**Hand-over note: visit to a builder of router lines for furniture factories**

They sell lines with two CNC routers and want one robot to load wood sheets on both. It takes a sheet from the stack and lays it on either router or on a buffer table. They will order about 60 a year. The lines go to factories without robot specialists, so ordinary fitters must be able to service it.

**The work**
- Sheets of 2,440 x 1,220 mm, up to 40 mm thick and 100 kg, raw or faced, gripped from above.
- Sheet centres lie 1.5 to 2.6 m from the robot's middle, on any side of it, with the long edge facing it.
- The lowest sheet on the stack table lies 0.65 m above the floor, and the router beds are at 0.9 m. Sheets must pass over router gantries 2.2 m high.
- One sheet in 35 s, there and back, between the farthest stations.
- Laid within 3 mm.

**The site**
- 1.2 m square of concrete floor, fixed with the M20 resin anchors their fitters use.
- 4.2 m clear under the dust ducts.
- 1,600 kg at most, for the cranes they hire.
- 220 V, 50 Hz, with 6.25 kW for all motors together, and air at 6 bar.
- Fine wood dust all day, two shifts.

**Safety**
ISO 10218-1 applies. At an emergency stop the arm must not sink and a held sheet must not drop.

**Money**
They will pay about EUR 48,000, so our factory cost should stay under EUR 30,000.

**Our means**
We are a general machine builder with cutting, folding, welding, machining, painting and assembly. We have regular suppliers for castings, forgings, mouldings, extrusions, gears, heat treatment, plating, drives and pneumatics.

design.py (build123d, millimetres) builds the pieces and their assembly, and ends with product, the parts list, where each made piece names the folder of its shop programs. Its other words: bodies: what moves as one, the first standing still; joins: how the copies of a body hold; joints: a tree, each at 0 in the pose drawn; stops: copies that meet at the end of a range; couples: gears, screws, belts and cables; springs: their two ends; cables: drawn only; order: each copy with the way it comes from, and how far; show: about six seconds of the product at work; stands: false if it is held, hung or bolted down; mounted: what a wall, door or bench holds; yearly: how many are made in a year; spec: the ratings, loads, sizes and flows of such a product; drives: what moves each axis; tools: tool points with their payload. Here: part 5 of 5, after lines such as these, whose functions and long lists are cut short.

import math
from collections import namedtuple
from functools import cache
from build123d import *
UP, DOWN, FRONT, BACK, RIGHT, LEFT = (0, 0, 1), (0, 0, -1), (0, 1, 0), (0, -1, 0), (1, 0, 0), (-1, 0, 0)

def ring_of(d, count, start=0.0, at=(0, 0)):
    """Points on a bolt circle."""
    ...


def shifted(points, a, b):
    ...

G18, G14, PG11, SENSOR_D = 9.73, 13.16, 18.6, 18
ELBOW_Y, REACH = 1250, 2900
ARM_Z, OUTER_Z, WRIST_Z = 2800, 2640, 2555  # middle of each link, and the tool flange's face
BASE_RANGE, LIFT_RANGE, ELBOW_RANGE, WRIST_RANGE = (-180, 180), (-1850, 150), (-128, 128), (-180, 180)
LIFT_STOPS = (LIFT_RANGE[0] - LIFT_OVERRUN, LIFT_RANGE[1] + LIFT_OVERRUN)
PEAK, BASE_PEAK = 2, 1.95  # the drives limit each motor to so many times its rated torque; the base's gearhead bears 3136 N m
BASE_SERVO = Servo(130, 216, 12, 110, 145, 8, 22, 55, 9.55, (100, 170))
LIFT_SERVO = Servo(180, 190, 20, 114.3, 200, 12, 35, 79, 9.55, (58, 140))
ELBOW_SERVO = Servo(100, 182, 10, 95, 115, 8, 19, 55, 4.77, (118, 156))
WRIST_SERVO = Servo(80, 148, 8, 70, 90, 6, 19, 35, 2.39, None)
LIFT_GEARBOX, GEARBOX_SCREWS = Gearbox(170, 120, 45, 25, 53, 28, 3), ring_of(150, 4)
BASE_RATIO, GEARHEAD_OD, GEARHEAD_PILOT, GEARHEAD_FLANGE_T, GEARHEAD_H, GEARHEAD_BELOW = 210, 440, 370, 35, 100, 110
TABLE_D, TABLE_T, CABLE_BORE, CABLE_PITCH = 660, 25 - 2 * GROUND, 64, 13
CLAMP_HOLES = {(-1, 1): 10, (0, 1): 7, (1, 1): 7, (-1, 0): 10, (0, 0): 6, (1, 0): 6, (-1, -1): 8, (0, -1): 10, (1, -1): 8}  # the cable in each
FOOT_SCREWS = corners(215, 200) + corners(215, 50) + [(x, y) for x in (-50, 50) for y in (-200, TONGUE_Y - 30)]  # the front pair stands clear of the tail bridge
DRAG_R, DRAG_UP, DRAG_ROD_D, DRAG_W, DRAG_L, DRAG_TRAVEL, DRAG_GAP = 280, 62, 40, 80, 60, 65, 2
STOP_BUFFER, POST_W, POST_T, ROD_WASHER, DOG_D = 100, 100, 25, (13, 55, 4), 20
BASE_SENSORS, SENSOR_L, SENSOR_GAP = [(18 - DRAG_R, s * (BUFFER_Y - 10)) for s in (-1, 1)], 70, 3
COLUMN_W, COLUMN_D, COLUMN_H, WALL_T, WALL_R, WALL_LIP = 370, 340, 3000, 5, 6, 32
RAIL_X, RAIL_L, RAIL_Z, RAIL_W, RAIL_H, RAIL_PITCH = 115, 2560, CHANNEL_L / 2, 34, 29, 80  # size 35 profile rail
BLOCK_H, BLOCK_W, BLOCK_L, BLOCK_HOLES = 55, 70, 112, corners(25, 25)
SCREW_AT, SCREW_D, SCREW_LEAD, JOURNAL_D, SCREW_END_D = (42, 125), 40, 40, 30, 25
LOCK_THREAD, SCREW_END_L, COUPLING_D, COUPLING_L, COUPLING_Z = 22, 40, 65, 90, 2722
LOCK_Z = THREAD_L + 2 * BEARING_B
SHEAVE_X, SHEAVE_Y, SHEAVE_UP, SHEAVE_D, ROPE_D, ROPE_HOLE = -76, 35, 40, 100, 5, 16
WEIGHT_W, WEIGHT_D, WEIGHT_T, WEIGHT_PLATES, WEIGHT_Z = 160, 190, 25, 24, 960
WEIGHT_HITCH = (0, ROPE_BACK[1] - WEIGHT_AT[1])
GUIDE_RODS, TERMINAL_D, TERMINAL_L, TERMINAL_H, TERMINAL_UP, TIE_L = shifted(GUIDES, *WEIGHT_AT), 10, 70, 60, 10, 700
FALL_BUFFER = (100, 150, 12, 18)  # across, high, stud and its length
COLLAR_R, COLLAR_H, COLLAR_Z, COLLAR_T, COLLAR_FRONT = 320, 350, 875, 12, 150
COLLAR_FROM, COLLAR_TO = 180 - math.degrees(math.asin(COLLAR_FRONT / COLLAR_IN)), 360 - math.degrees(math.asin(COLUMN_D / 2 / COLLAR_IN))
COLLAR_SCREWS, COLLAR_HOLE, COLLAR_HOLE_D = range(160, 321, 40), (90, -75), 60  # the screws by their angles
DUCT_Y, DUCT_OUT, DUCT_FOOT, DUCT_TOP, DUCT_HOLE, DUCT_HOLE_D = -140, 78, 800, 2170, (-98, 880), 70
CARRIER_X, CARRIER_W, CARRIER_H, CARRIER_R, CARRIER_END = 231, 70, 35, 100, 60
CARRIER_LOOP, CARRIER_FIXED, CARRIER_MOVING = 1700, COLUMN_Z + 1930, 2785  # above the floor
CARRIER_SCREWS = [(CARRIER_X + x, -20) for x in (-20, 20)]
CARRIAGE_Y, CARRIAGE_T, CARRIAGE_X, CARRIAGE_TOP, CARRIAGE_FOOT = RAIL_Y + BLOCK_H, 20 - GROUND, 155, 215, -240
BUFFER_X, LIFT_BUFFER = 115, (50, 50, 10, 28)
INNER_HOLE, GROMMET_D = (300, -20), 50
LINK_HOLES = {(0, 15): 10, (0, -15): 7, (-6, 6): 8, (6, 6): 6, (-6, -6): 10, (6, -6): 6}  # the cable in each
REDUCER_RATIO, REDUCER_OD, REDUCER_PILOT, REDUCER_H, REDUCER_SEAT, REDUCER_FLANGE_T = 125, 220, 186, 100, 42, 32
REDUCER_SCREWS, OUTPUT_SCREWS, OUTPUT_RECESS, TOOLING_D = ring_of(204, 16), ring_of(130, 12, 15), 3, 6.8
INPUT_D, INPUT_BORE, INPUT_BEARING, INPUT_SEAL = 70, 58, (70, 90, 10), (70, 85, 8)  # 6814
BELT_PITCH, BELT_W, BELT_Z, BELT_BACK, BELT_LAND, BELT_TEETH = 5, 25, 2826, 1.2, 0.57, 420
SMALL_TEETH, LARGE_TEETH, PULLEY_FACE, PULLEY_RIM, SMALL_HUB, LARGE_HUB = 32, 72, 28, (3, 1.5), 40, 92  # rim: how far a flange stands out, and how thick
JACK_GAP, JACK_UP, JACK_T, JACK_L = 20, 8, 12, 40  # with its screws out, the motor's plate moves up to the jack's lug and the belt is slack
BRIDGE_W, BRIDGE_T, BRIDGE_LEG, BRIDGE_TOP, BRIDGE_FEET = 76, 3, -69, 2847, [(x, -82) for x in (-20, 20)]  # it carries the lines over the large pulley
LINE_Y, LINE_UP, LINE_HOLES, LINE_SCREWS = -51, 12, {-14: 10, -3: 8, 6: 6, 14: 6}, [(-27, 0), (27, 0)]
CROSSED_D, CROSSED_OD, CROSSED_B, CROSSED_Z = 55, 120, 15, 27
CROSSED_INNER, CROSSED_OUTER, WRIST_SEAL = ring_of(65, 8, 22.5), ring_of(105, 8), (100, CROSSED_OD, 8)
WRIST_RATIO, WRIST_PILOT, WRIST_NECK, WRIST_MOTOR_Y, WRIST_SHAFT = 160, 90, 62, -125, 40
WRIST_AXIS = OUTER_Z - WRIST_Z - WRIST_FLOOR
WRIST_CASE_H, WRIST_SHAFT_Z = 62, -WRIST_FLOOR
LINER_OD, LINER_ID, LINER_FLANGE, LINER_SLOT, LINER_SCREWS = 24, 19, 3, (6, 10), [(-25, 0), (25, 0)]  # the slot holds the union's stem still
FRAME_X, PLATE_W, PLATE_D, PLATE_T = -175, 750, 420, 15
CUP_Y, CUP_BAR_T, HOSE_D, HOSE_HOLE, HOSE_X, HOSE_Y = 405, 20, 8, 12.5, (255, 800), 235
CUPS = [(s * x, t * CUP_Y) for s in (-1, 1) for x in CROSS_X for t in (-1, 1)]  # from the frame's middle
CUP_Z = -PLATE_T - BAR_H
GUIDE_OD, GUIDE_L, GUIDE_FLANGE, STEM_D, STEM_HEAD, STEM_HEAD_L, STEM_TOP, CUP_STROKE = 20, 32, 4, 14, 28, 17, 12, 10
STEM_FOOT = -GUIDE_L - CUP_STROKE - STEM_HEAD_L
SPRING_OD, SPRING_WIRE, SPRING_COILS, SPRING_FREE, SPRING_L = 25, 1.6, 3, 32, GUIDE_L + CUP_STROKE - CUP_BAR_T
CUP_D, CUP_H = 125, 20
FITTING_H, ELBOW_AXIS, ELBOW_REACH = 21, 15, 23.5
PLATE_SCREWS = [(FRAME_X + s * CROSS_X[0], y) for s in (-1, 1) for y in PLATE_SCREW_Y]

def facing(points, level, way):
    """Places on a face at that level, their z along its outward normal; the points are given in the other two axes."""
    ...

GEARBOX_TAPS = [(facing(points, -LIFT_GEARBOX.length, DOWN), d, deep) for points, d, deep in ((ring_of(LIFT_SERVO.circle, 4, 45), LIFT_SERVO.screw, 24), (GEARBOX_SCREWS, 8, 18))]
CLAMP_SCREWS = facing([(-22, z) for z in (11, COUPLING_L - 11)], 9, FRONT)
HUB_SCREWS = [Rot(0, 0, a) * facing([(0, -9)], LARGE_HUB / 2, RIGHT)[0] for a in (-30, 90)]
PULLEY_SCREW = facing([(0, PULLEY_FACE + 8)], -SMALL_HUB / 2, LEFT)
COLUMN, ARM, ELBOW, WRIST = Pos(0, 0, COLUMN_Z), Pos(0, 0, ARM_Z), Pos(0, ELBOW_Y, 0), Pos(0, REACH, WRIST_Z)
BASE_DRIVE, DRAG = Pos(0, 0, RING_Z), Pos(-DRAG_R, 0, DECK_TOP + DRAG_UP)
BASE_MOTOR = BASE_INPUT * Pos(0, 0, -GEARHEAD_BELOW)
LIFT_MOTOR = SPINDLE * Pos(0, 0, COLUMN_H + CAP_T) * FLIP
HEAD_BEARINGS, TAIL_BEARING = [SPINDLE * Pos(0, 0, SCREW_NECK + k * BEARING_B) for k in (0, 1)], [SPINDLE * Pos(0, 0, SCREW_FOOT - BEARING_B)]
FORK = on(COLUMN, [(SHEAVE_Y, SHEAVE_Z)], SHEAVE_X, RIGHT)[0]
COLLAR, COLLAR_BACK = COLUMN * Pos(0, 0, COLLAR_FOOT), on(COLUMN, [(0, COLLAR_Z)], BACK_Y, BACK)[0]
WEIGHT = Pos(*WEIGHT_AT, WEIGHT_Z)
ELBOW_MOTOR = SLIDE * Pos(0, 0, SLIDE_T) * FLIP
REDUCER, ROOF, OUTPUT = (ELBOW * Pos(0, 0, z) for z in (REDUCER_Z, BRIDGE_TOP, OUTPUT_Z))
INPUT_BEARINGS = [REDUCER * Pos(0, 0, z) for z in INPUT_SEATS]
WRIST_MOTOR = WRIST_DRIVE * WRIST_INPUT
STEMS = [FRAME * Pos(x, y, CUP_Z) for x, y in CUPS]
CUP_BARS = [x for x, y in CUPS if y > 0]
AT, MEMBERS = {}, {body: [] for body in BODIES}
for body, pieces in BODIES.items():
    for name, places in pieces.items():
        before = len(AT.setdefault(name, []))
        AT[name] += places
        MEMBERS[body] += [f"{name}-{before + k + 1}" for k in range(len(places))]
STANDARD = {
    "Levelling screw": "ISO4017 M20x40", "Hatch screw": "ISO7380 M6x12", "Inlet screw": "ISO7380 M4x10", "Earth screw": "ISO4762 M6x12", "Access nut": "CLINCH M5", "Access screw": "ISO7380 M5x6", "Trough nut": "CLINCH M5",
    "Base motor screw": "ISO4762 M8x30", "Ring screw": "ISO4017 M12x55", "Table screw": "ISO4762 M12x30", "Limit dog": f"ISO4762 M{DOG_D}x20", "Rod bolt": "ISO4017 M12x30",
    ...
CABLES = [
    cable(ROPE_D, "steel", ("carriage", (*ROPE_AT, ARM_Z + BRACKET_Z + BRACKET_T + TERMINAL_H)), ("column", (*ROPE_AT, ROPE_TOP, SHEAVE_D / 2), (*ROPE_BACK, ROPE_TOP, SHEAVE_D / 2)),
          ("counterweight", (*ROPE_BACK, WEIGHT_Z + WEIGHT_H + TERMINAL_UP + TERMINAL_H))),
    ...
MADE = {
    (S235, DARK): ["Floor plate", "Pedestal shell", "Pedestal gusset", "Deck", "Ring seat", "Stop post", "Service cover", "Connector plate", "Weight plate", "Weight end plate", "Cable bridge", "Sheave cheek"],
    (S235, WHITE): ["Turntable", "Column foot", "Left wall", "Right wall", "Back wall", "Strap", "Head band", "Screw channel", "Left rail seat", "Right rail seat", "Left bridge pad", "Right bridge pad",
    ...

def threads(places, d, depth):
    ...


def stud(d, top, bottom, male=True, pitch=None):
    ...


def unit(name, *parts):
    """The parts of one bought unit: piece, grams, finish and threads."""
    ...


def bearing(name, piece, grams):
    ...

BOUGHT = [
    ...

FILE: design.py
    unit("planetary gearbox size 120, 3:1", ("Lift gearbox case", 6000, "aluminium", [t for holes in GEARBOX_TAPS for t in threads(*holes)]), ("Lift gearbox input", 900, "steel"), ("Lift gearbox output", 2100, "steel")),
    unit("ball screw 40 x 40 with flanged nut and wipers, ends machined", ("Ball screw", 25000, "steel", stud(JOURNAL_D, LOCK_Z + LOCK_THREAD, LOCK_Z, True, 1.5)), ("Ball nut", 2200, "steel")),
    unit(f"hollow-shaft cycloidal reducer size 220, {REDUCER_RATIO}:1, 1100 N m (2000 peak), tilt 4400 N m, filled with grease, with main bearing, and on each end of its input a bearing 6814 and a shaft seal NBR 70 x 85 x 8",
         ("Elbow reducer case", 8000, "blackened steel", threads(facing(BRIDGE_FEET, REDUCER_H, UP), 5, 10)), ("Elbow reducer input", 1400, "steel"),
         ("Elbow reducer output", 9500, "steel", threads(facing(OUTPUT_SCREWS, 0, DOWN), 10, 20)),
         ("Input bearing outer ring", 75, "steel"), ("Input bearing inner ring", 60, "steel"), ("Input seal", 30, "black rubber")),
    unit(f"hollow right-angle reducer, bevel stage and strain wave gear size 32, {WRIST_RATIO}:1",
         ("Wrist reducer case", 2300, "aluminium", threads(facing(ring_of(WRIST_SERVO.circle, 4, 45, (0, WRIST_AXIS)), WRIST_MOTOR_Y, BACK), WRIST_SERVO.screw, 16)
          + threads(facing(LINER_SCREWS, WRIST_CASE_H, UP), 4, 8)),
         ("Wrist reducer input", 350, "steel"), ("Wrist reducer output", 2000, "steel")),
    unit("crossed roller bearing 55 x 120 x 15, bolted", ("Wrist bearing outer ring", 600, "steel"), ("Wrist bearing inner ring", 400, "steel", threads(facing(CROSSED_INNER, 0, DOWN), 5, CROSSED_B))),
    bearing("angular contact ball bearing 7206-2RS, sealed and greased for life, 30 x 62 x 16", "Head bearing", 200),
    bearing("ball bearing 6206-2RS, 30 x 62 x 16", "Tail bearing", 200),
    bearing("ball bearing 6003-2RS, 17 x 35 x 10", "Sheave bearing", 39),
    unit("rotary union for air at 10 bar, one passage for 10 mm hose, with a slip ring of 8 ways, 24 V 2 A", ("Union body", 420, "aluminium"), ("Union stem", 230, "stainless steel")),
    unit(f"profile rail size 35 x {RAIL_L}", ("Rail", 16100, "steel")),
    unit("ball runner block size 35 with wipers and oil cartridge", ("Rail block", 1450, "steel", threads(facing(BLOCK_HOLES, BLOCK_H, UP), 8, 12))),
    unit("precision lock nut M30 x 1.5", ("Lock nut", 140, "blackened steel", stud(JOURNAL_D, 18, 0, False, 1.5))),
    unit("jaw coupling 65 x 90 with clamping hubs, keyed bores 25", ("Coupling", 680, "aluminium", threads([at * Pos(0, 0, -10) for at in CLAMP_SCREWS], 8, 20))),
    unit(f"timing pulley 5M, {SMALL_TEETH} teeth, two flanges", ("Small pulley", 180, "aluminium", threads(PULLEY_SCREW, 6, (SMALL_HUB - ELBOW_SERVO.shaft) / 2))),
    unit(f"timing pulley 5M, {LARGE_TEETH} teeth, two flanges", ("Large pulley", 630, "aluminium", threads(HUB_SCREWS, 6, (LARGE_HUB - INPUT_D) / 2))),
    unit(f"timing belt {BELT_TEETH * BELT_PITCH}-5M-{BELT_W}", ("Belt", 210, "black rubber")),
    unit(f"swaged rope terminal M{TERMINAL_D} for {ROPE_D} mm wire rope", ("Rope terminal", 75, "stainless steel", stud(TERMINAL_D, 0, -TERMINAL_L))),
    unit("flanged composite bush 30 x 34 x 26", ("Weight bush", 45, "bronze")),
    *[unit(f"cellular polyurethane buffer {d} x {high} with stud M{m}", (name, grams, "#d9b44a rubber", stud(m, 0, -length)))
      for name, grams, (d, high, m, length) in (("Buffer", 110, LIFT_BUFFER), ("Fall buffer", 900, FALL_BUFFER))],
    unit(f"cellular polyurethane spring {STOP_BUFFER} x {STOP_BUFFER} for a {DRAG_ROD_D} mm rod", ("Base buffer", 400, "#d9b44a rubber")),
    unit("parallel key DIN 6885 A 8 x 7 x 28", ("Screw key", 12, "steel")),
    unit("blind rivet nut M6, reduced head, sheet 0.5-3, steel", ("Rivet nut", 3.5, "zinc steel", stud(6, -4.7, -11.2, False))),
    unit("lock nut M18 x 1", ("Switch nut", 7, "stainless steel", stud(SENSOR_D, 4, 0, False))),
    unit("crimp ring terminal M6, 4-6 mm2", ("Earth lug", 1.9, "tin")),
    unit("serrated washer 6.4 x 11", ("Earth washer", 0.5, "zinc steel")),
    unit("shaft end washer 13 x 55 x 4", ("Rod washer", 70, "steel")),
    unit("spacer sleeve 17 x 25 x 50", ("Parking sleeve", 104, "zinc steel")),
    unit("shim ring DIN 988 17 x 24 x 1.5", ("Sheave shim", 2.7, "steel")),
    unit("shaft circlip DIN 471 14 x 1, groove 13.4 x 1.1", ("Stem circlip", 0.7, "blackened spring steel")),
    unit("shaft circlip DIN 471 30 x 1.5, groove 28.6 x 1.6", ("Tail circlip", 3.3, "blackened spring steel")),
    unit("shaft seal NBR 100 x 120 x 8", ("Wrist seal", 55, "black rubber")),
    unit("power inlet for the 220 V supply, heavy-duty keyed modular connector size 16 B, 12 poles 40 A, 12 poles 10 A and earth", ("Power inlet", 260, "grey paint")),
    unit("inlet for the 24 V supply and the signals, heavy-duty keyed connector size 16 B, 72 poles 10 A", ("Signal inlet", 240, "grey paint")),
    unit("bulkhead air coupling M20 x 1.5 for 10 mm hose", ("Air inlet", 90, "brass", stud(20, 0, -28, True, 1.5))),
    unit("bulkhead nut M20 x 1.5", ("Air inlet nut", 8, "brass", stud(20, 5, 0, False, 1.5))),
    unit("inductive switch M18 x 1, 24 V, 5 mm", *[(name, 60, "stainless steel", stud(SENSOR_D, 0, -SENSOR_L)) for name in ("Base limit switch", "Lift limit switch")]),
    *[unit(f"rubber grommet for a {hole} mm hole", (f"{place} grommet", hole / 6, "black rubber")) for place, hole in (("Collar", COLLAR_HOLE_D), ("Duct", DUCT_HOLE_D))],
    unit(f"slit rubber grommet for a {GROMMET_D} mm hole and {len(LINK_HOLES)} cables", ("Link grommet", 15, "black rubber")),
    unit("cable gland PG11 for 5 to 10 mm", ("Cable gland", 25, "chrome", stud(PG11, 0, -9))),
    unit(f"slit rubber cable clamp {CABLE_BORE} for {len(CLAMP_HOLES)} cables", ("Cable clamp", 80, "black rubber")),
    unit(f"split clamp block for {len(LINE_HOLES)} cables of 6 to 10 mm", ("Line clamp", 16, "black plastic")),
    unit(f"closed cable carrier 25 x 60, bend radius {CARRIER_R}, {CARRIER_FIXED + CARRIER_MOVING - 2 * (CARRIER_END + CARRIER_LOOP) + math.pi * CARRIER_R:.0f} long", ("Cable carrier", 1900, "#2b2d30 plastic")),
    unit("nylon snap bush 9 x 12.5 x 40", ("Hose bush", 3, "black plastic")),
    unit("end link of a closed cable carrier 25 x 60, with brass inserts and tie comb", ("Carrier end", 70, "#2b2d30 plastic", threads(facing(shifted(CARRIER_SCREWS, -CARRIER_X, 0), -CARRIER_H / 2, BACK), 5, 5))),
    unit("field bus IO module 24 V 3 A, 8 inputs and 8 outputs", ("IO module", 420, "light grey plastic")),
    unit("electric metering lubricator 24 V 15 W, 0.5 l", ("Lubricator", 1400, "grey plastic")),
    unit("filter regulator G1/4 with gauge and 24 V pressure switch, 10 bar", ("Filter regulator", 380, "aluminium")),
    unit("compact vacuum ejector 24 V 4 W, with supply and blow-off valves, filter, check valve and vacuum switch", ("Ejector", 330, "aluminium")),
    unit("M12 signal splitter box 24 V", ("Signal splitter", 70, "black plastic")),
    unit("push-in splitter block, 10 to 2 x 8", ("Air splitter", 50, "black plastic")),
    unit("push-in fitting G1/8 for 8 mm hose", ("Straight fitting", 12, "chrome", stud(G18, 0, -6))),
    unit("push-in elbow G1/8 for 8 mm hose", ("Elbow fitting", 14, "light grey plastic", stud(G18, 0, -6))),
    unit(f"flat suction cup {CUP_D} mm, NBR, with G1/4 fitting", ("Cup fitting", 9, "aluminium", stud(G14, 9.5, 0)), ("Suction cup", 60, "#c9cbcc rubber")),
    unit("ribbed tube plug 40 x 60", ("Tube plug", 11, "white plastic")),
]
PIECES = {
    **{name: {"folder": name.lower().replace(" ", "_"), "material": material, "finish": finish} for (material, finish), names in MADE.items() for name in names},
    **{name: {"bought": size} for name, size in STANDARD.items()},
    **{name: piece for parts in BOUGHT for name, piece in parts.items()},
}
for name in ("Belt", "Input seal", "Wrist seal", "Collar grommet", "Duct grommet", "Link grommet", "Cable clamp", "Suction cup", "Buffer", "Fall buffer", "Base buffer"):
    PIECES[name]["material"] = "rubber"
for name in ("Stem circlip", "Tail circlip"):
    PIECES[name]["material"] = "spring steel"
PIECES["Hose bush"]["material"] = "PA6"
PIECES["Rivet nut"]["set"] = True
PIECES["Weight end plate"]["threads"] = threads([Pos(*WEIGHT_HITCH, WEIGHT_T)], TERMINAL_D, WEIGHT_T)


def copies(*names):
    """All the copies of a piece, or the one copy that is named."""
    return [copy for name in names for copy in ([f"{name}-{k + 1}" for k in range(len(AT[name]))] if name in AT else [name])]


def joined(how, name, *others):
    return [[a, b, how] for a in copies(name) for b in copies(*others)]


def paired(how, name, other):
    return [[a, b, how] for a, b in zip(copies(name), copies(other))]


def put(way, travel, *names):
    return {"put": copies(*names), "from": list(way), "travel": travel}


def along(names, *moves):
    return {"put": copies(*names), "path": list(moves)}


def one_by_one(way, travel, *names):
    return [put(way, travel, copy) for copy in copies(*names)]


def outward(place):
    return (place * Pos(0, 0, 1)).position - place.position


def each_along_itself(travel, name):
    return [put(outward(at), travel, copy) for at, copy in zip(AT[name], copies(name))]


def group(name, way, travel, *steps):
    return [{"group": name, "steps": list(steps)}, put(way, travel, f"@{name}")]


def some(name, first, last):
    return copies(name)[first - 1:last]


def fit_cup(k):
    return [put(UP, 50, f"Stem guide-{k}"), put(DOWN, 50, f"Cup spring-{k}"), put(DOWN, 80, f"Cup stem-{k}"), put(UP, 20, f"Stem circlip-{k}"),
            put(UP, 30, f"Elbow fitting-{k}"), put(DOWN, 30, f"Cup fitting-{k}", f"Suction cup-{k}")]


def hinge(name, base, moves, place, axis=UP, **more):
    return {"name": name, "type": "hinge", "on": base, "moves": moves, "at": list(place.position), "axis": list(axis), **more}


def slide(name, base, moves, place, reach, axis=UP):
    return {"name": name, "type": "slide", "on": base, "moves": moves, "at": list(place.position), "axis": list(axis), "range": list(reach)}


def geared(follows, drive, ratio, a, b, **how):
    return {"follows": follows, "drive": drive, "ratio": ratio, "between": [f"{a}-1", f"{b}-1"], **how}


def drive(joint, servo, ratio, efficiency, speed, peak=PEAK):
    """Ratio in turns of the motor for one of a hinge, or in radians for one metre of a slide."""
    motor, rated = joint.capitalize() + " motor", round(servo.torque * ratio * efficiency)
    return {"joint": joint, "by": [f"{motor} stator-1", f"{motor} rotor-1"], "rated": rated, "peak": round(peak * rated), "speed": speed, "brake": True}


CUP_NUMBERS = range(1, len(CUPS) + 1)
SIDES = list(enumerate((LEFT, RIGHT), 1))
BAR_UNDER = {round(at.position.X): bar for name in ("Inner cross bar", "End cross bar") for at, bar in zip(AT[name], copies(name))}

# Column foot and root flange are faced as loose plates and stay bolted to a stiff fixture through welding and stress relief; the seats are then milled square to them.
JOINS = [
    *joined("weld", "Pedestal shell", "Floor plate", "Deck"), *joined("weld", "Pedestal shell-1", "Pedestal shell-2"), *joined("weld", "Ring seat", "Deck"), *joined("weld", "Stop post", "Deck"),
    *joined("weld", "Pedestal gusset", "Floor plate"), *joined("weld", "Pedestal shell-1", *some("Pedestal gusset", 1, 4)), *joined("weld", "Pedestal shell-2", *some("Pedestal gusset", 5, 8)),
    *joined("weld", "Column foot", "Left wall", "Right wall", "Back wall", "Screw channel", "Left bridge pad-1", "Right bridge pad-1"),
    *joined("weld", "Left wall", "Back wall", "Left rail seat", "Ledge-1", "Strap", "Head band"), *joined("weld", "Right wall", "Back wall", "Right rail seat", "Ledge-2", "Strap", "Head band"),
    *[join for side, other in (("Left", "Right"), ("Right", "Left")) for pad in (f"{side} bridge pad-1", f"{other} bridge pad-2") for join in joined("weld", pad, f"{side} wall", f"{side} rail seat")],
    *joined("weld", "Screw channel", "Left rail seat", "Right rail seat", "Left bridge pad", "Right bridge pad"), *joined("weld", "Back wall", "Panel", "Access frame"), *joined("weld", "Sheave stand", "Cap"),
    *joined("weld", "Collar plate", "Left wall", "Right wall", "Back wall", "Collar end"), *joined("weld", "Collar web", "Collar plate-1"),
    *joined("weld", "Left wall", "Collar end-1", *some("Collar web", 1, 3)), *joined("weld", "Right wall", "Collar end-2", "Collar web-4"),
    *joined("weld", "Inner tube", "Root flange", "Root gusset", "Upper shell", "Jack lug"), *joined("weld", "Root flange", "Root gusset"),
    *joined("weld", "Outer tube", "Lower shell", "Side gusset", "Wrist housing"), *joined("weld", "Lower shell", "Output deck", "Side gusset"),
    *joined("weld", "Reducer seat", "Elbow stop-1"), *joined("weld", "Output deck", "Elbow stop-2"), *joined("glue", "Stop pad", "Elbow stop-2"),
    *joined("weld", "Long bar", "Inner cross bar", "End cross bar"),
    *[[nut, BAR_UNDER[round(at.position.X)], "crimp"] for nut, at in zip(copies("Rivet nut"), AT["Rivet nut"])],
    *joined("press", "Trough nut", "Carrier trough"),
    *joined("press", "Access frame-1", *some("Access nut", 1, 4)), *joined("press", "Access frame-2", *some("Access nut", 5, 8)),
    *joined("press", "Foot dowel", "Turntable"), *joined("press", "Carriage plate", "Root dowel", "Block dowel"), *paired("press", "Cap dowel", "Ledge"), *joined("press", "Tool dowel", "Tool flange"),
    *joined("press", "Weight end plate-1", *some("Weight bush", 1, 2)), *joined("press", "Weight end plate-2", *some("Weight bush", 3, 4)),
    *joined("press", "Sheave bearing outer ring", "Sheave"), *joined("press", "Base buffer", "Stop rod"), *joined("press", "Wrist seal", "Wrist housing"),
    *[join for k, bar in enumerate(copies("Cup bar"), 1) for join in joined("press", bar, *some("Stem guide", 2 * k - 1, 2 * k))],
    *joined("press", "Long bar-1", "Tube plug-1", "Tube plug-3"), *joined("press", "Long bar-2", "Tube plug-2", "Tube plug-4"),
    *joined("snap", "Long bar-1", *some("Hose bush", 1, 4)), *joined("snap", "Long bar-2", *some("Hose bush", 5, 8)), *joined("press", "Cable clamp", "Column foot"),
    *joined("snap", "Inner cross bar-1", *some("Hose bush", 9, 10)), *joined("snap", "Inner cross bar-2", *some("Hose bush", 11, 12)),
    *joined("snap", "Tail circlip", "Ball screw"), *paired("snap", "Stem circlip", "Cup stem"),
    *joined("clamp", "Coupling", "Ball screw", "Lift gearbox output"),
]

ORDER = [
    # pedestal and base drive
    put(UP, 100, "Floor plate"), *one_by_one(UP, 100, "Pedestal shell"), put(UP, 450, "Pedestal gusset"), *one_by_one(UP, 50, "Deck", "Ring seat", "Stop post"),
    put(UP, 300, "Levelling screw"),
    *[along([copy], [0, 0, 300], [0, -250, 0]) for copy in (*some("Earth lug", 1, 2), "Earth washer-1", "Earth screw-1")],
    put(UP, 130, "Base limit switch"), *[along([f"Switch nut-{k}"], [0, 0, -100], [-x, -y, 0], [0, 0, 300]) for k, (x, y) in enumerate(BASE_SENSORS, 1)],
    put(UP, 150, "Base buffer", "Drag block"), put(FRONT, 500, "Stop rod"), *[put(way, 50, f"{name}-{k}") for k, way in enumerate((BACK, FRONT), 1) for name in ("Rod washer", "Rod bolt")],
    *group("base drive", UP, 400,
           put(UP, 100, "Base gearbox case", "Base gearbox input", "Base gearbox output"), put(DOWN, 80, "Base motor stator", "Base motor rotor"), put(DOWN, 230, "Base motor screw")),
    put(UP, 130, "Ring screw"),
    *group("turntable", UP, 80, put(UP, 50, "Turntable"), put(DOWN, 50, "Limit dog"), put(UP, 40, "Foot dowel")), put(UP, 60, "Table screw"),
    # column
    *group("column", UP, 60,
           put(UP, 50, "Column foot"), put(UP, 50, "Left wall", "Right wall"), put(UP, COLUMN_H + 50, "Left bridge pad-1", "Right bridge pad-1"),
           put(UP, COLUMN_H + 50, "Left rail seat", "Right rail seat"), put(UP, COLUMN_H + 50, "Left bridge pad-2", "Right bridge pad-2"), put(UP, COLUMN_H + 50, "Screw channel"),
           *group("back wall", UP, COLUMN_H + 50, put(UP, 50, "Back wall"), put(FRONT, 50, "Panel", "Access frame"), put(FRONT, 20, "Access nut")), put(UP, 100, "Ledge"), put(BACK, 50, "Strap", "Head band"),
           put(BACK, COLUMN_D, "Collar plate"), put(LEFT, 150, "Collar end-1", *some("Collar web", 1, 2)), put(BACK, 150, "Collar end-2", *some("Collar web", 3, 4))),
    put(UP, COLUMN_H + 50, "Cable clamp", "Fall buffer"), *one_by_one(UP, COLUMN_H + 50, "Earth lug-3", "Earth washer-2", "Earth screw-2"),
    *[along([copy], [0, 0, 80], [2 * x, 2 * y, 0]) for name in ("Foot washer", "Foot bolt") for copy, (x, y) in zip(copies(name), FOOT_SCREWS)],  # from the side, under the collar
    put(FRONT, 130, "Lift limit switch"), along(some("Switch nut", 3, 4), [0, -90, 0], [0, 0, COLUMN_H]), put(FRONT, 80, "Rail"), put(FRONT, 80, "Rail screw"),
    put(UP, 900, "Rail block-1", "Rail block-3"), put(UP, 460, "Rail block-2", "Rail block-4"),
    *group("spindle", FRONT, 200,
           put(UP, 100, "Ball screw", "Ball nut"), put(UP, 800, "Nut bracket"), put(DOWN, 60, "Ball nut screw"), put(UP, 100, "Rope terminal-2"), put(DOWN, 50, "Terminal nut"),
           put(UP, 130, "Head bridge"), *[put(UP, 130, f"Head bearing outer ring-{k}", f"Head bearing inner ring-{k}") for k in (1, 2)],
           put(UP, 100, "Bearing cap"), put(UP, 100, "Bearing cap screw"), put(UP, 100, "Lock nut"), put(RIGHT, 80, "Screw key"), put(UP, 100, "Coupling"), put(FRONT, 60, "Coupling screw-1"),
           put(DOWN, 50, "Tail bearing outer ring", "Tail bearing inner ring"), put(DOWN, 20, "Tail circlip"), put(DOWN, 60, "Tail bridge")),
    put(FRONT, 100, "Bridge screw"),
    *group("counterweight", UP, COLUMN_H,
           put(UP, 50, "Weight end plate-1"), put(UP, 40, *some("Weight bush", 1, 2)),
           *group("rope end", UP, 100, put(UP, 50, "Rope terminal-1"), put(DOWN, 80, "Terminal jam nut")),
           *one_by_one(DOWN, 70, "Weight plate", "Weight end plate-2"), put(DOWN, 40, *some("Weight bush", 3, 4)), put(UP, TIE_L + 80, "Tie rod"),
           *[put(way, 60, *some(name, k, k + 1)) for k, way in ((1, UP), (3, DOWN)) for name in ("Tie washer", "Tie nut")]),
    put(UP, COLUMN_H + 50, "Guide rod"),
    *group("cap", UP, 260,
           put(UP, 50, "Cap"), put(UP, 50, "Sheave stand", "Cable gland"),
           *group("sheave", UP, 100, put(UP, 50, "Sheave"), put(LEFT, 40, "Sheave bearing outer ring-1", "Sheave bearing inner ring-1"), put(RIGHT, 40, "Sheave shim-1"),
                  put(RIGHT, 40, "Sheave bearing outer ring-2", "Sheave bearing inner ring-2"), put(LEFT, 40, "Sheave shim-2"), put(LEFT, 40, "Sheave cheek-1"),
                  put(LEFT, 70, "Sheave axle"), put(LEFT, 40, "Axle screw"), put(RIGHT, 40, "Sheave shim-3"), put(RIGHT, 40, "Sheave cheek-2")), put(UP, 120, "Cheek screw"),
           put(DOWN, 60, "Lift gearbox case", "Lift gearbox input", "Lift gearbox output"), put(UP, 50, "Lift gearbox screw"), put(UP, 200, "Lift motor stator", "Lift motor rotor"), put(UP, 250, "Lift motor screw")),
    put(UP, 230, "Cap screw"), put(UP, 60, "Cap dowel"), put(FRONT, 120, "Coupling screw-2"),  # the gearbox is dialled in to the screw before the cap is dowelled
    put(FRONT, 60, "Screw cover"), put(FRONT, 60, "Screw cover screw"), put(FRONT, 80, "Hood"), put(FRONT, 40, "Hood screw"),
    # carriage and inner link
    *group("carriage", FRONT, 160,
           put(UP, 50, "Carriage plate"), put(UP, 40, *some("Buffer", 1, 2)), put(DOWN, 40, *some("Buffer", 3, 4)), put(BACK, 40, "Block dowel"),
           put(FRONT, 100, "Carrier hanger", "Root dowel"), put(FRONT, 50, "Hanger screw")),
    put(FRONT, 60, "Block screw", "Bracket screw"),  # the nut finds its place on the screw before these are tightened
    put(FRONT, 120, "Parking sleeve"), put(FRONT, 120, "Parking bolt"),
    *group("inner link", FRONT, 60,
           put(UP, 50, "Inner tube"), put(BACK, 50, "Root flange"), put(FRONT, 200, "Upper shell"), put(UP, 50, "Jack lug"),
           put(UP, 150, *some("Root gusset", 1, 2)), put(DOWN, 150, *some("Root gusset", 3, 4)), *[put(way, 40, f"Link grommet-{k}") for k, way in SIDES]),
    *[along(copies(name)[k::2], [0, 50, 0], [0, 0, z]) for name in ("Root washer", "Root bolt") for k, z in enumerate((-350, 200))],
    *group("elbow reducer", DOWN, 200,
           put(UP, 50, "Reducer seat"), put(DOWN, 40, "Elbow stop-1"),
           put(UP, 80, "Elbow reducer case", "Elbow reducer input", "Elbow reducer output", "Input bearing outer ring", "Input bearing inner ring", "Input seal"), put(UP, 120, "Reducer screw"),
           put(UP, 80, "Large pulley"), *each_along_itself(100, "Large pulley screw")),
    put(DOWN, 80, "Seat screw"),
    {"group": "elbow motor", "steps": [put(UP, 50, "Motor plate"), put(UP, 80, "Elbow motor stator", "Elbow motor rotor"), put(UP, 220, "Elbow motor screw"),
                                       put(DOWN, 60, "Small pulley"), put(LEFT, 80, "Small pulley screw")]},
    along(["@elbow motor"], [0, JACK_GAP / 2, 0], [0, 0, 250]),
    {"put": copies("Belt"), "in_place": "threaded"},  # laid on by hand, through the open elbow and the hand hole
    put(FRONT, 60, "Jack screw"), put(UP, 220, "Motor plate washer"), put(UP, 220, "Motor plate screw"), put(LEFT, 40, "Belt cover"), put(LEFT, 40, "Belt cover screw"),
    put(UP, 120, "Cable bridge"), put(UP, 120, "Cable bridge screw"),

    # outer link and wrist
    *group("outer link", DOWN, 80,
           put(UP, 50, "Outer tube"), put(BACK, 200, "Lower shell"), put(FRONT, 150, "Wrist housing"), *group("output deck", UP, 100, put(UP, 50, "Output deck"), put(UP, 50, "Elbow stop-2")),
           put(UP, 100, "Side gusset"), put(UP, 80, *some("Stop pad", 1, 2)), put(UP, 80, *some("Stop pad", 3, 4)), put(UP, 80, "Output hub"),
           put(DOWN, 50, "Wrist bearing outer ring", "Wrist bearing inner ring"), put(DOWN, 60, "Wrist bearing screw"), put(DOWN, 30, "Wrist seal"),
           *group("tool flange", DOWN, 60, put(UP, 50, "Tool flange"), put(DOWN, 30, "Tool dowel")), put(DOWN, 70, "Flange screw"),
           *group("wrist drive", UP, 160, put(UP, 50, "Wrist reducer case", "Wrist reducer input", "Wrist reducer output"), put(BACK, 60, "Wrist motor stator", "Wrist motor rotor"),
                  put(BACK, 200, "Wrist motor screw")), put(UP, 130, "Wrist reducer screw"), put(UP, 160, "Wrist liner"), put(UP, 50, "Liner screw")),
    put(DOWN, 160, "Output screw"), put(UP, 300, "Cable sleeve", "Line clamp"), put(UP, 60, "Sleeve screw", "Line clamp screw"),
    # gripper
    *group("gripper", DOWN, 60,
           put(UP, 50, "Long bar"), put(UP, 100, "Inner cross bar", "End cross bar"), *[put(way, 40, *some("Tube plug", 2 * k - 1, 2 * k)) for k, way in SIDES],
           put(FRONT, 60, *some("Hose bush", 1, 4)), put(BACK, 60, *some("Hose bush", 5, 8)), *[put(way, 60, *some("Hose bush", 7 + 2 * k, 8 + 2 * k)) for k, way in SIDES],
           put(UP, 30, *some("Rivet nut", 1, len(PLATE_SCREWS))), put(DOWN, 30, *copies("Rivet nut")[len(PLATE_SCREWS):]), put(UP, 50, "Gripper plate"), put(UP, 40, "Plate screw"),
           *[step for k, way in SIDES for step in group(f"manifold {k}", DOWN, 80, put(UP, 50, f"Manifold-{k}"), *each_along_itself(40, "Straight fitting")[5 * k - 5:5 * k])],
           put(DOWN, 80, "Ejector", "Air splitter", "Signal splitter"), put(DOWN, 90, "Valve screw", "Splitter screw"),
           *[step for k in range(1, len(CUP_BARS) + 1) for step in group(f"cup bar {k}", DOWN, 80, put(UP, 50, f"Cup bar-{k}"), *fit_cup(2 * k - 1), *fit_cup(2 * k))],
           put(DOWN, 100, "Cup bar screw")),
    put(DOWN, 180, "Tool washer"), put(DOWN, 180, "Tool screw"), put(DOWN, 180, "Union body", "Union stem"), put(DOWN, 180, "Union screw"),
    # cable ways and covers
    *group("trough", RIGHT, 150, put(UP, 50, "Carrier trough"), put(FRONT, 50, "Trough nut")), put(RIGHT, 150, "Trough screw"), put(UP, 150, "Carrier end-1"), put(DOWN, 150, "Carrier end-2"), put(BACK, 60, "Carrier screw"),
    {"put": copies("Cable carrier"), "in_place": "threaded"},
    put(RIGHT, 150, "Duct grommet"), put(RIGHT, 150, "Duct"), put(RIGHT, 130, "Duct foot screw"), put(BACK, 60, "Duct edge screw"),
    put(BACK, 170, "Collar grommet", "IO module", "Filter regulator"), put(BACK, 170, *some("Unit screw", 1, 4)), put(LEFT, 150, "Lubricator"), put(LEFT, 150, *some("Unit screw", 5, 6)),
    *group("connector plate", BACK, 80, put(UP, 50, "Connector plate"), put(BACK, 60, "Power inlet", "Signal inlet", "Air inlet"), put(BACK, 60, "Inlet screw"),
           put(FRONT, 60, "Air inlet nut")),
    put(BACK, 50, "Access cover"), put(BACK, 50, "Access screw"),
    put(FRONT, 60, "Service cover"), put(FRONT, 60, *some("Hatch screw", 1, 6)), put(BACK, 60, *some("Hatch screw", 7, 12)),
    put(outward(COLLAR * Rot(0, 0, (COLLAR_FROM + COLLAR_TO) / 2) * Rot(0, 90, 0)), COLLAR_R, "Collar cover"), *each_along_itself(40, "Collar screw"),
    put(UP, 40, "Elbow lid-1", "Wrist lid"), put(UP, 40, *some("Elbow lid screw", 1, 6), "Wrist lid screw"), put(DOWN, 40, "Elbow lid-2"), put(DOWN, 40, *some("Elbow lid screw", 7, 12)),
]

ELBOW_RATIO = LARGE_TEETH / SMALL_TEETH * REDUCER_RATIO
TOOL_POINT = [FRAME_X, REACH, WRIST_Z + CUP_Z + STEM_FOOT - CUP_H]

product = {
    "name": "Four-axis column robot for loading wood sheets",
    "yearly": 60,
    "pieces": PIECES,
    "bodies": MEMBERS,
    "joins": JOINS,
    "joints": [
        hinge("base", "pedestal", "column", BASE_DRIVE, range=list(BASE_RANGE)),
        slide("drag stop", "pedestal", "drag stop", DRAG, (-DRAG_TRAVEL, DRAG_TRAVEL), FRONT),
        hinge("base rotor", "pedestal", "base rotor", BASE_MOTOR),
        slide("lift", "column", "carriage", ARM * Pos(0, CARRIAGE_Y, 0), LIFT_STOPS),
        hinge("lift screw", "column", "screw", HEAD_BEARINGS[1]),
        hinge("lift rotor", "column", "lift rotor", LIFT_MOTOR),
        hinge("sheave", "column", "sheave", FORK, RIGHT),
        slide("counterweight", "column", "counterweight", WEIGHT, [-z for z in LIFT_STOPS[::-1]]),
        slide("carrier", "column", "carrier", AT["Cable carrier"][0], [z / 2 for z in LIFT_STOPS]),  # the bend of the cable carrier, which its own links lead
        hinge("elbow", "carriage", "outer link", REDUCER, range=list(ELBOW_RANGE)),
        hinge("elbow input", "carriage", "elbow input", INPUT_BEARINGS[1]),
        hinge("elbow rotor", "carriage", "elbow rotor", ELBOW_MOTOR),
        hinge("wrist", "outer link", "gripper", WRIST, range=list(WRIST_RANGE)),
        hinge("wrist rotor", "outer link", "wrist rotor", WRIST_MOTOR, FRONT),
        *[slide(f"cup {k}", "gripper", f"cup {k}", at, (0, CUP_STROKE)) for k, at in enumerate(STEMS, 1)],
    ],
    "couples": [
        geared("base rotor", "base", BASE_RATIO, "Base gearbox input", "Base gearbox output", unit=True),
        geared("lift screw", "lift", -360 / SCREW_LEAD, "Ball screw", "Ball nut", unit=True),
        geared("lift rotor", "lift screw", LIFT_GEARBOX.ratio, "Lift gearbox input", "Lift gearbox output", unit=True),
        {"follows": "counterweight", "drive": "lift", "ratio": -1, "cable": True},
        {"follows": "carrier", "drive": "lift", "ratio": 0.5, "cable": True},
        geared("elbow input", "elbow", REDUCER_RATIO, "Elbow reducer input", "Elbow reducer output", unit=True),
        {"follows": "elbow rotor", "drive": "elbow input", "between": ["Small pulley-1", "Large pulley-1"], "belt": "Belt-1"},
        geared("wrist rotor", "wrist", WRIST_RATIO, "Wrist reducer input", "Wrist reducer output", unit=True),
    ],
    "stops": [
        *[{"joint": "drag stop", "at": s * DRAG_TRAVEL, "between": ["Drag block-1", f"Base buffer-{k}"]} for k, s in enumerate((-1, 1), 1)],
        {"joint": "lift", "at": LIFT_STOPS[0], "between": ["Buffer-3", "Tail bridge-1"]},
        {"joint": "lift", "at": LIFT_STOPS[1], "between": ["Buffer-1", "Head bridge-1"]},
        *[{"joint": f"cup {k}", "at": at, "between": [f"{piece}-{k}", f"Stem guide-{k}"]} for k in CUP_NUMBERS for at, piece in ((0, "Stem circlip"), (CUP_STROKE, "Cup stem"))],
    ],
    "springs": [{"copy": f"Cup spring-{k}", "from": ["gripper", list((at * Pos(0, 0, -CUP_BAR_T)).position)], "to": [f"cup {k}", list((at * Pos(0, 0, -CUP_BAR_T - SPRING_L)).position)]} for k, at in enumerate(STEMS, 1)],
    "drives": [
        drive("base", BASE_SERVO, BASE_RATIO, 0.8, 57, BASE_PEAK),
        drive("lift", LIFT_SERVO, LIFT_GEARBOX.ratio * 2000 * math.pi / SCREW_LEAD, 0.85, 440),
        drive("elbow", ELBOW_SERVO, ELBOW_RATIO, 0.74, 60),
        drive("wrist", WRIST_SERVO, WRIST_RATIO, 0.63, 90),
    ],
    "tools": [{"on": "Gripper plate-1", "at": TOOL_POINT, "payload_kg": 100}],
    "cables": CABLES,
    "order": ORDER,
    "show": [
        {"move": {"lift": -1100}, "seconds": 1.2},
        {"move": {"lift": -500}, "seconds": 0.8},
        {"move": {"base": -100, "elbow": -55, "wrist": 65}, "seconds": 1.6},
        {"move": {"lift": -1100}, "seconds": 0.8},
        {"move": {"base": 0, "lift": 0, "elbow": 0, "wrist": 0}, "seconds": 1.8},
    ],
    "stands": False,
    "mounted": copies("Floor plate"),
    "spec": {
        "grams": 1400000,
        "size": [None, None, 3800], "volts": 220, "watts": 6250,
        "loads": [{"on": "Gripper plate-1", "newtons": 1000, "way": list(DOWN)}],
        # one cup's passage; it carries a vacuum of 0.6 bar, not a pressure
        "flows": [{"of": "air", "bar": 0.6, "bore": 5, "in": list((STEMS[0] * Pos(0, 0, STEM_FOOT - 11)).position), "out": list((STEMS[0] * Pos(ELBOW_REACH - 2, 0, STEM_TOP + ELBOW_AXIS)).position)}],
    },
}
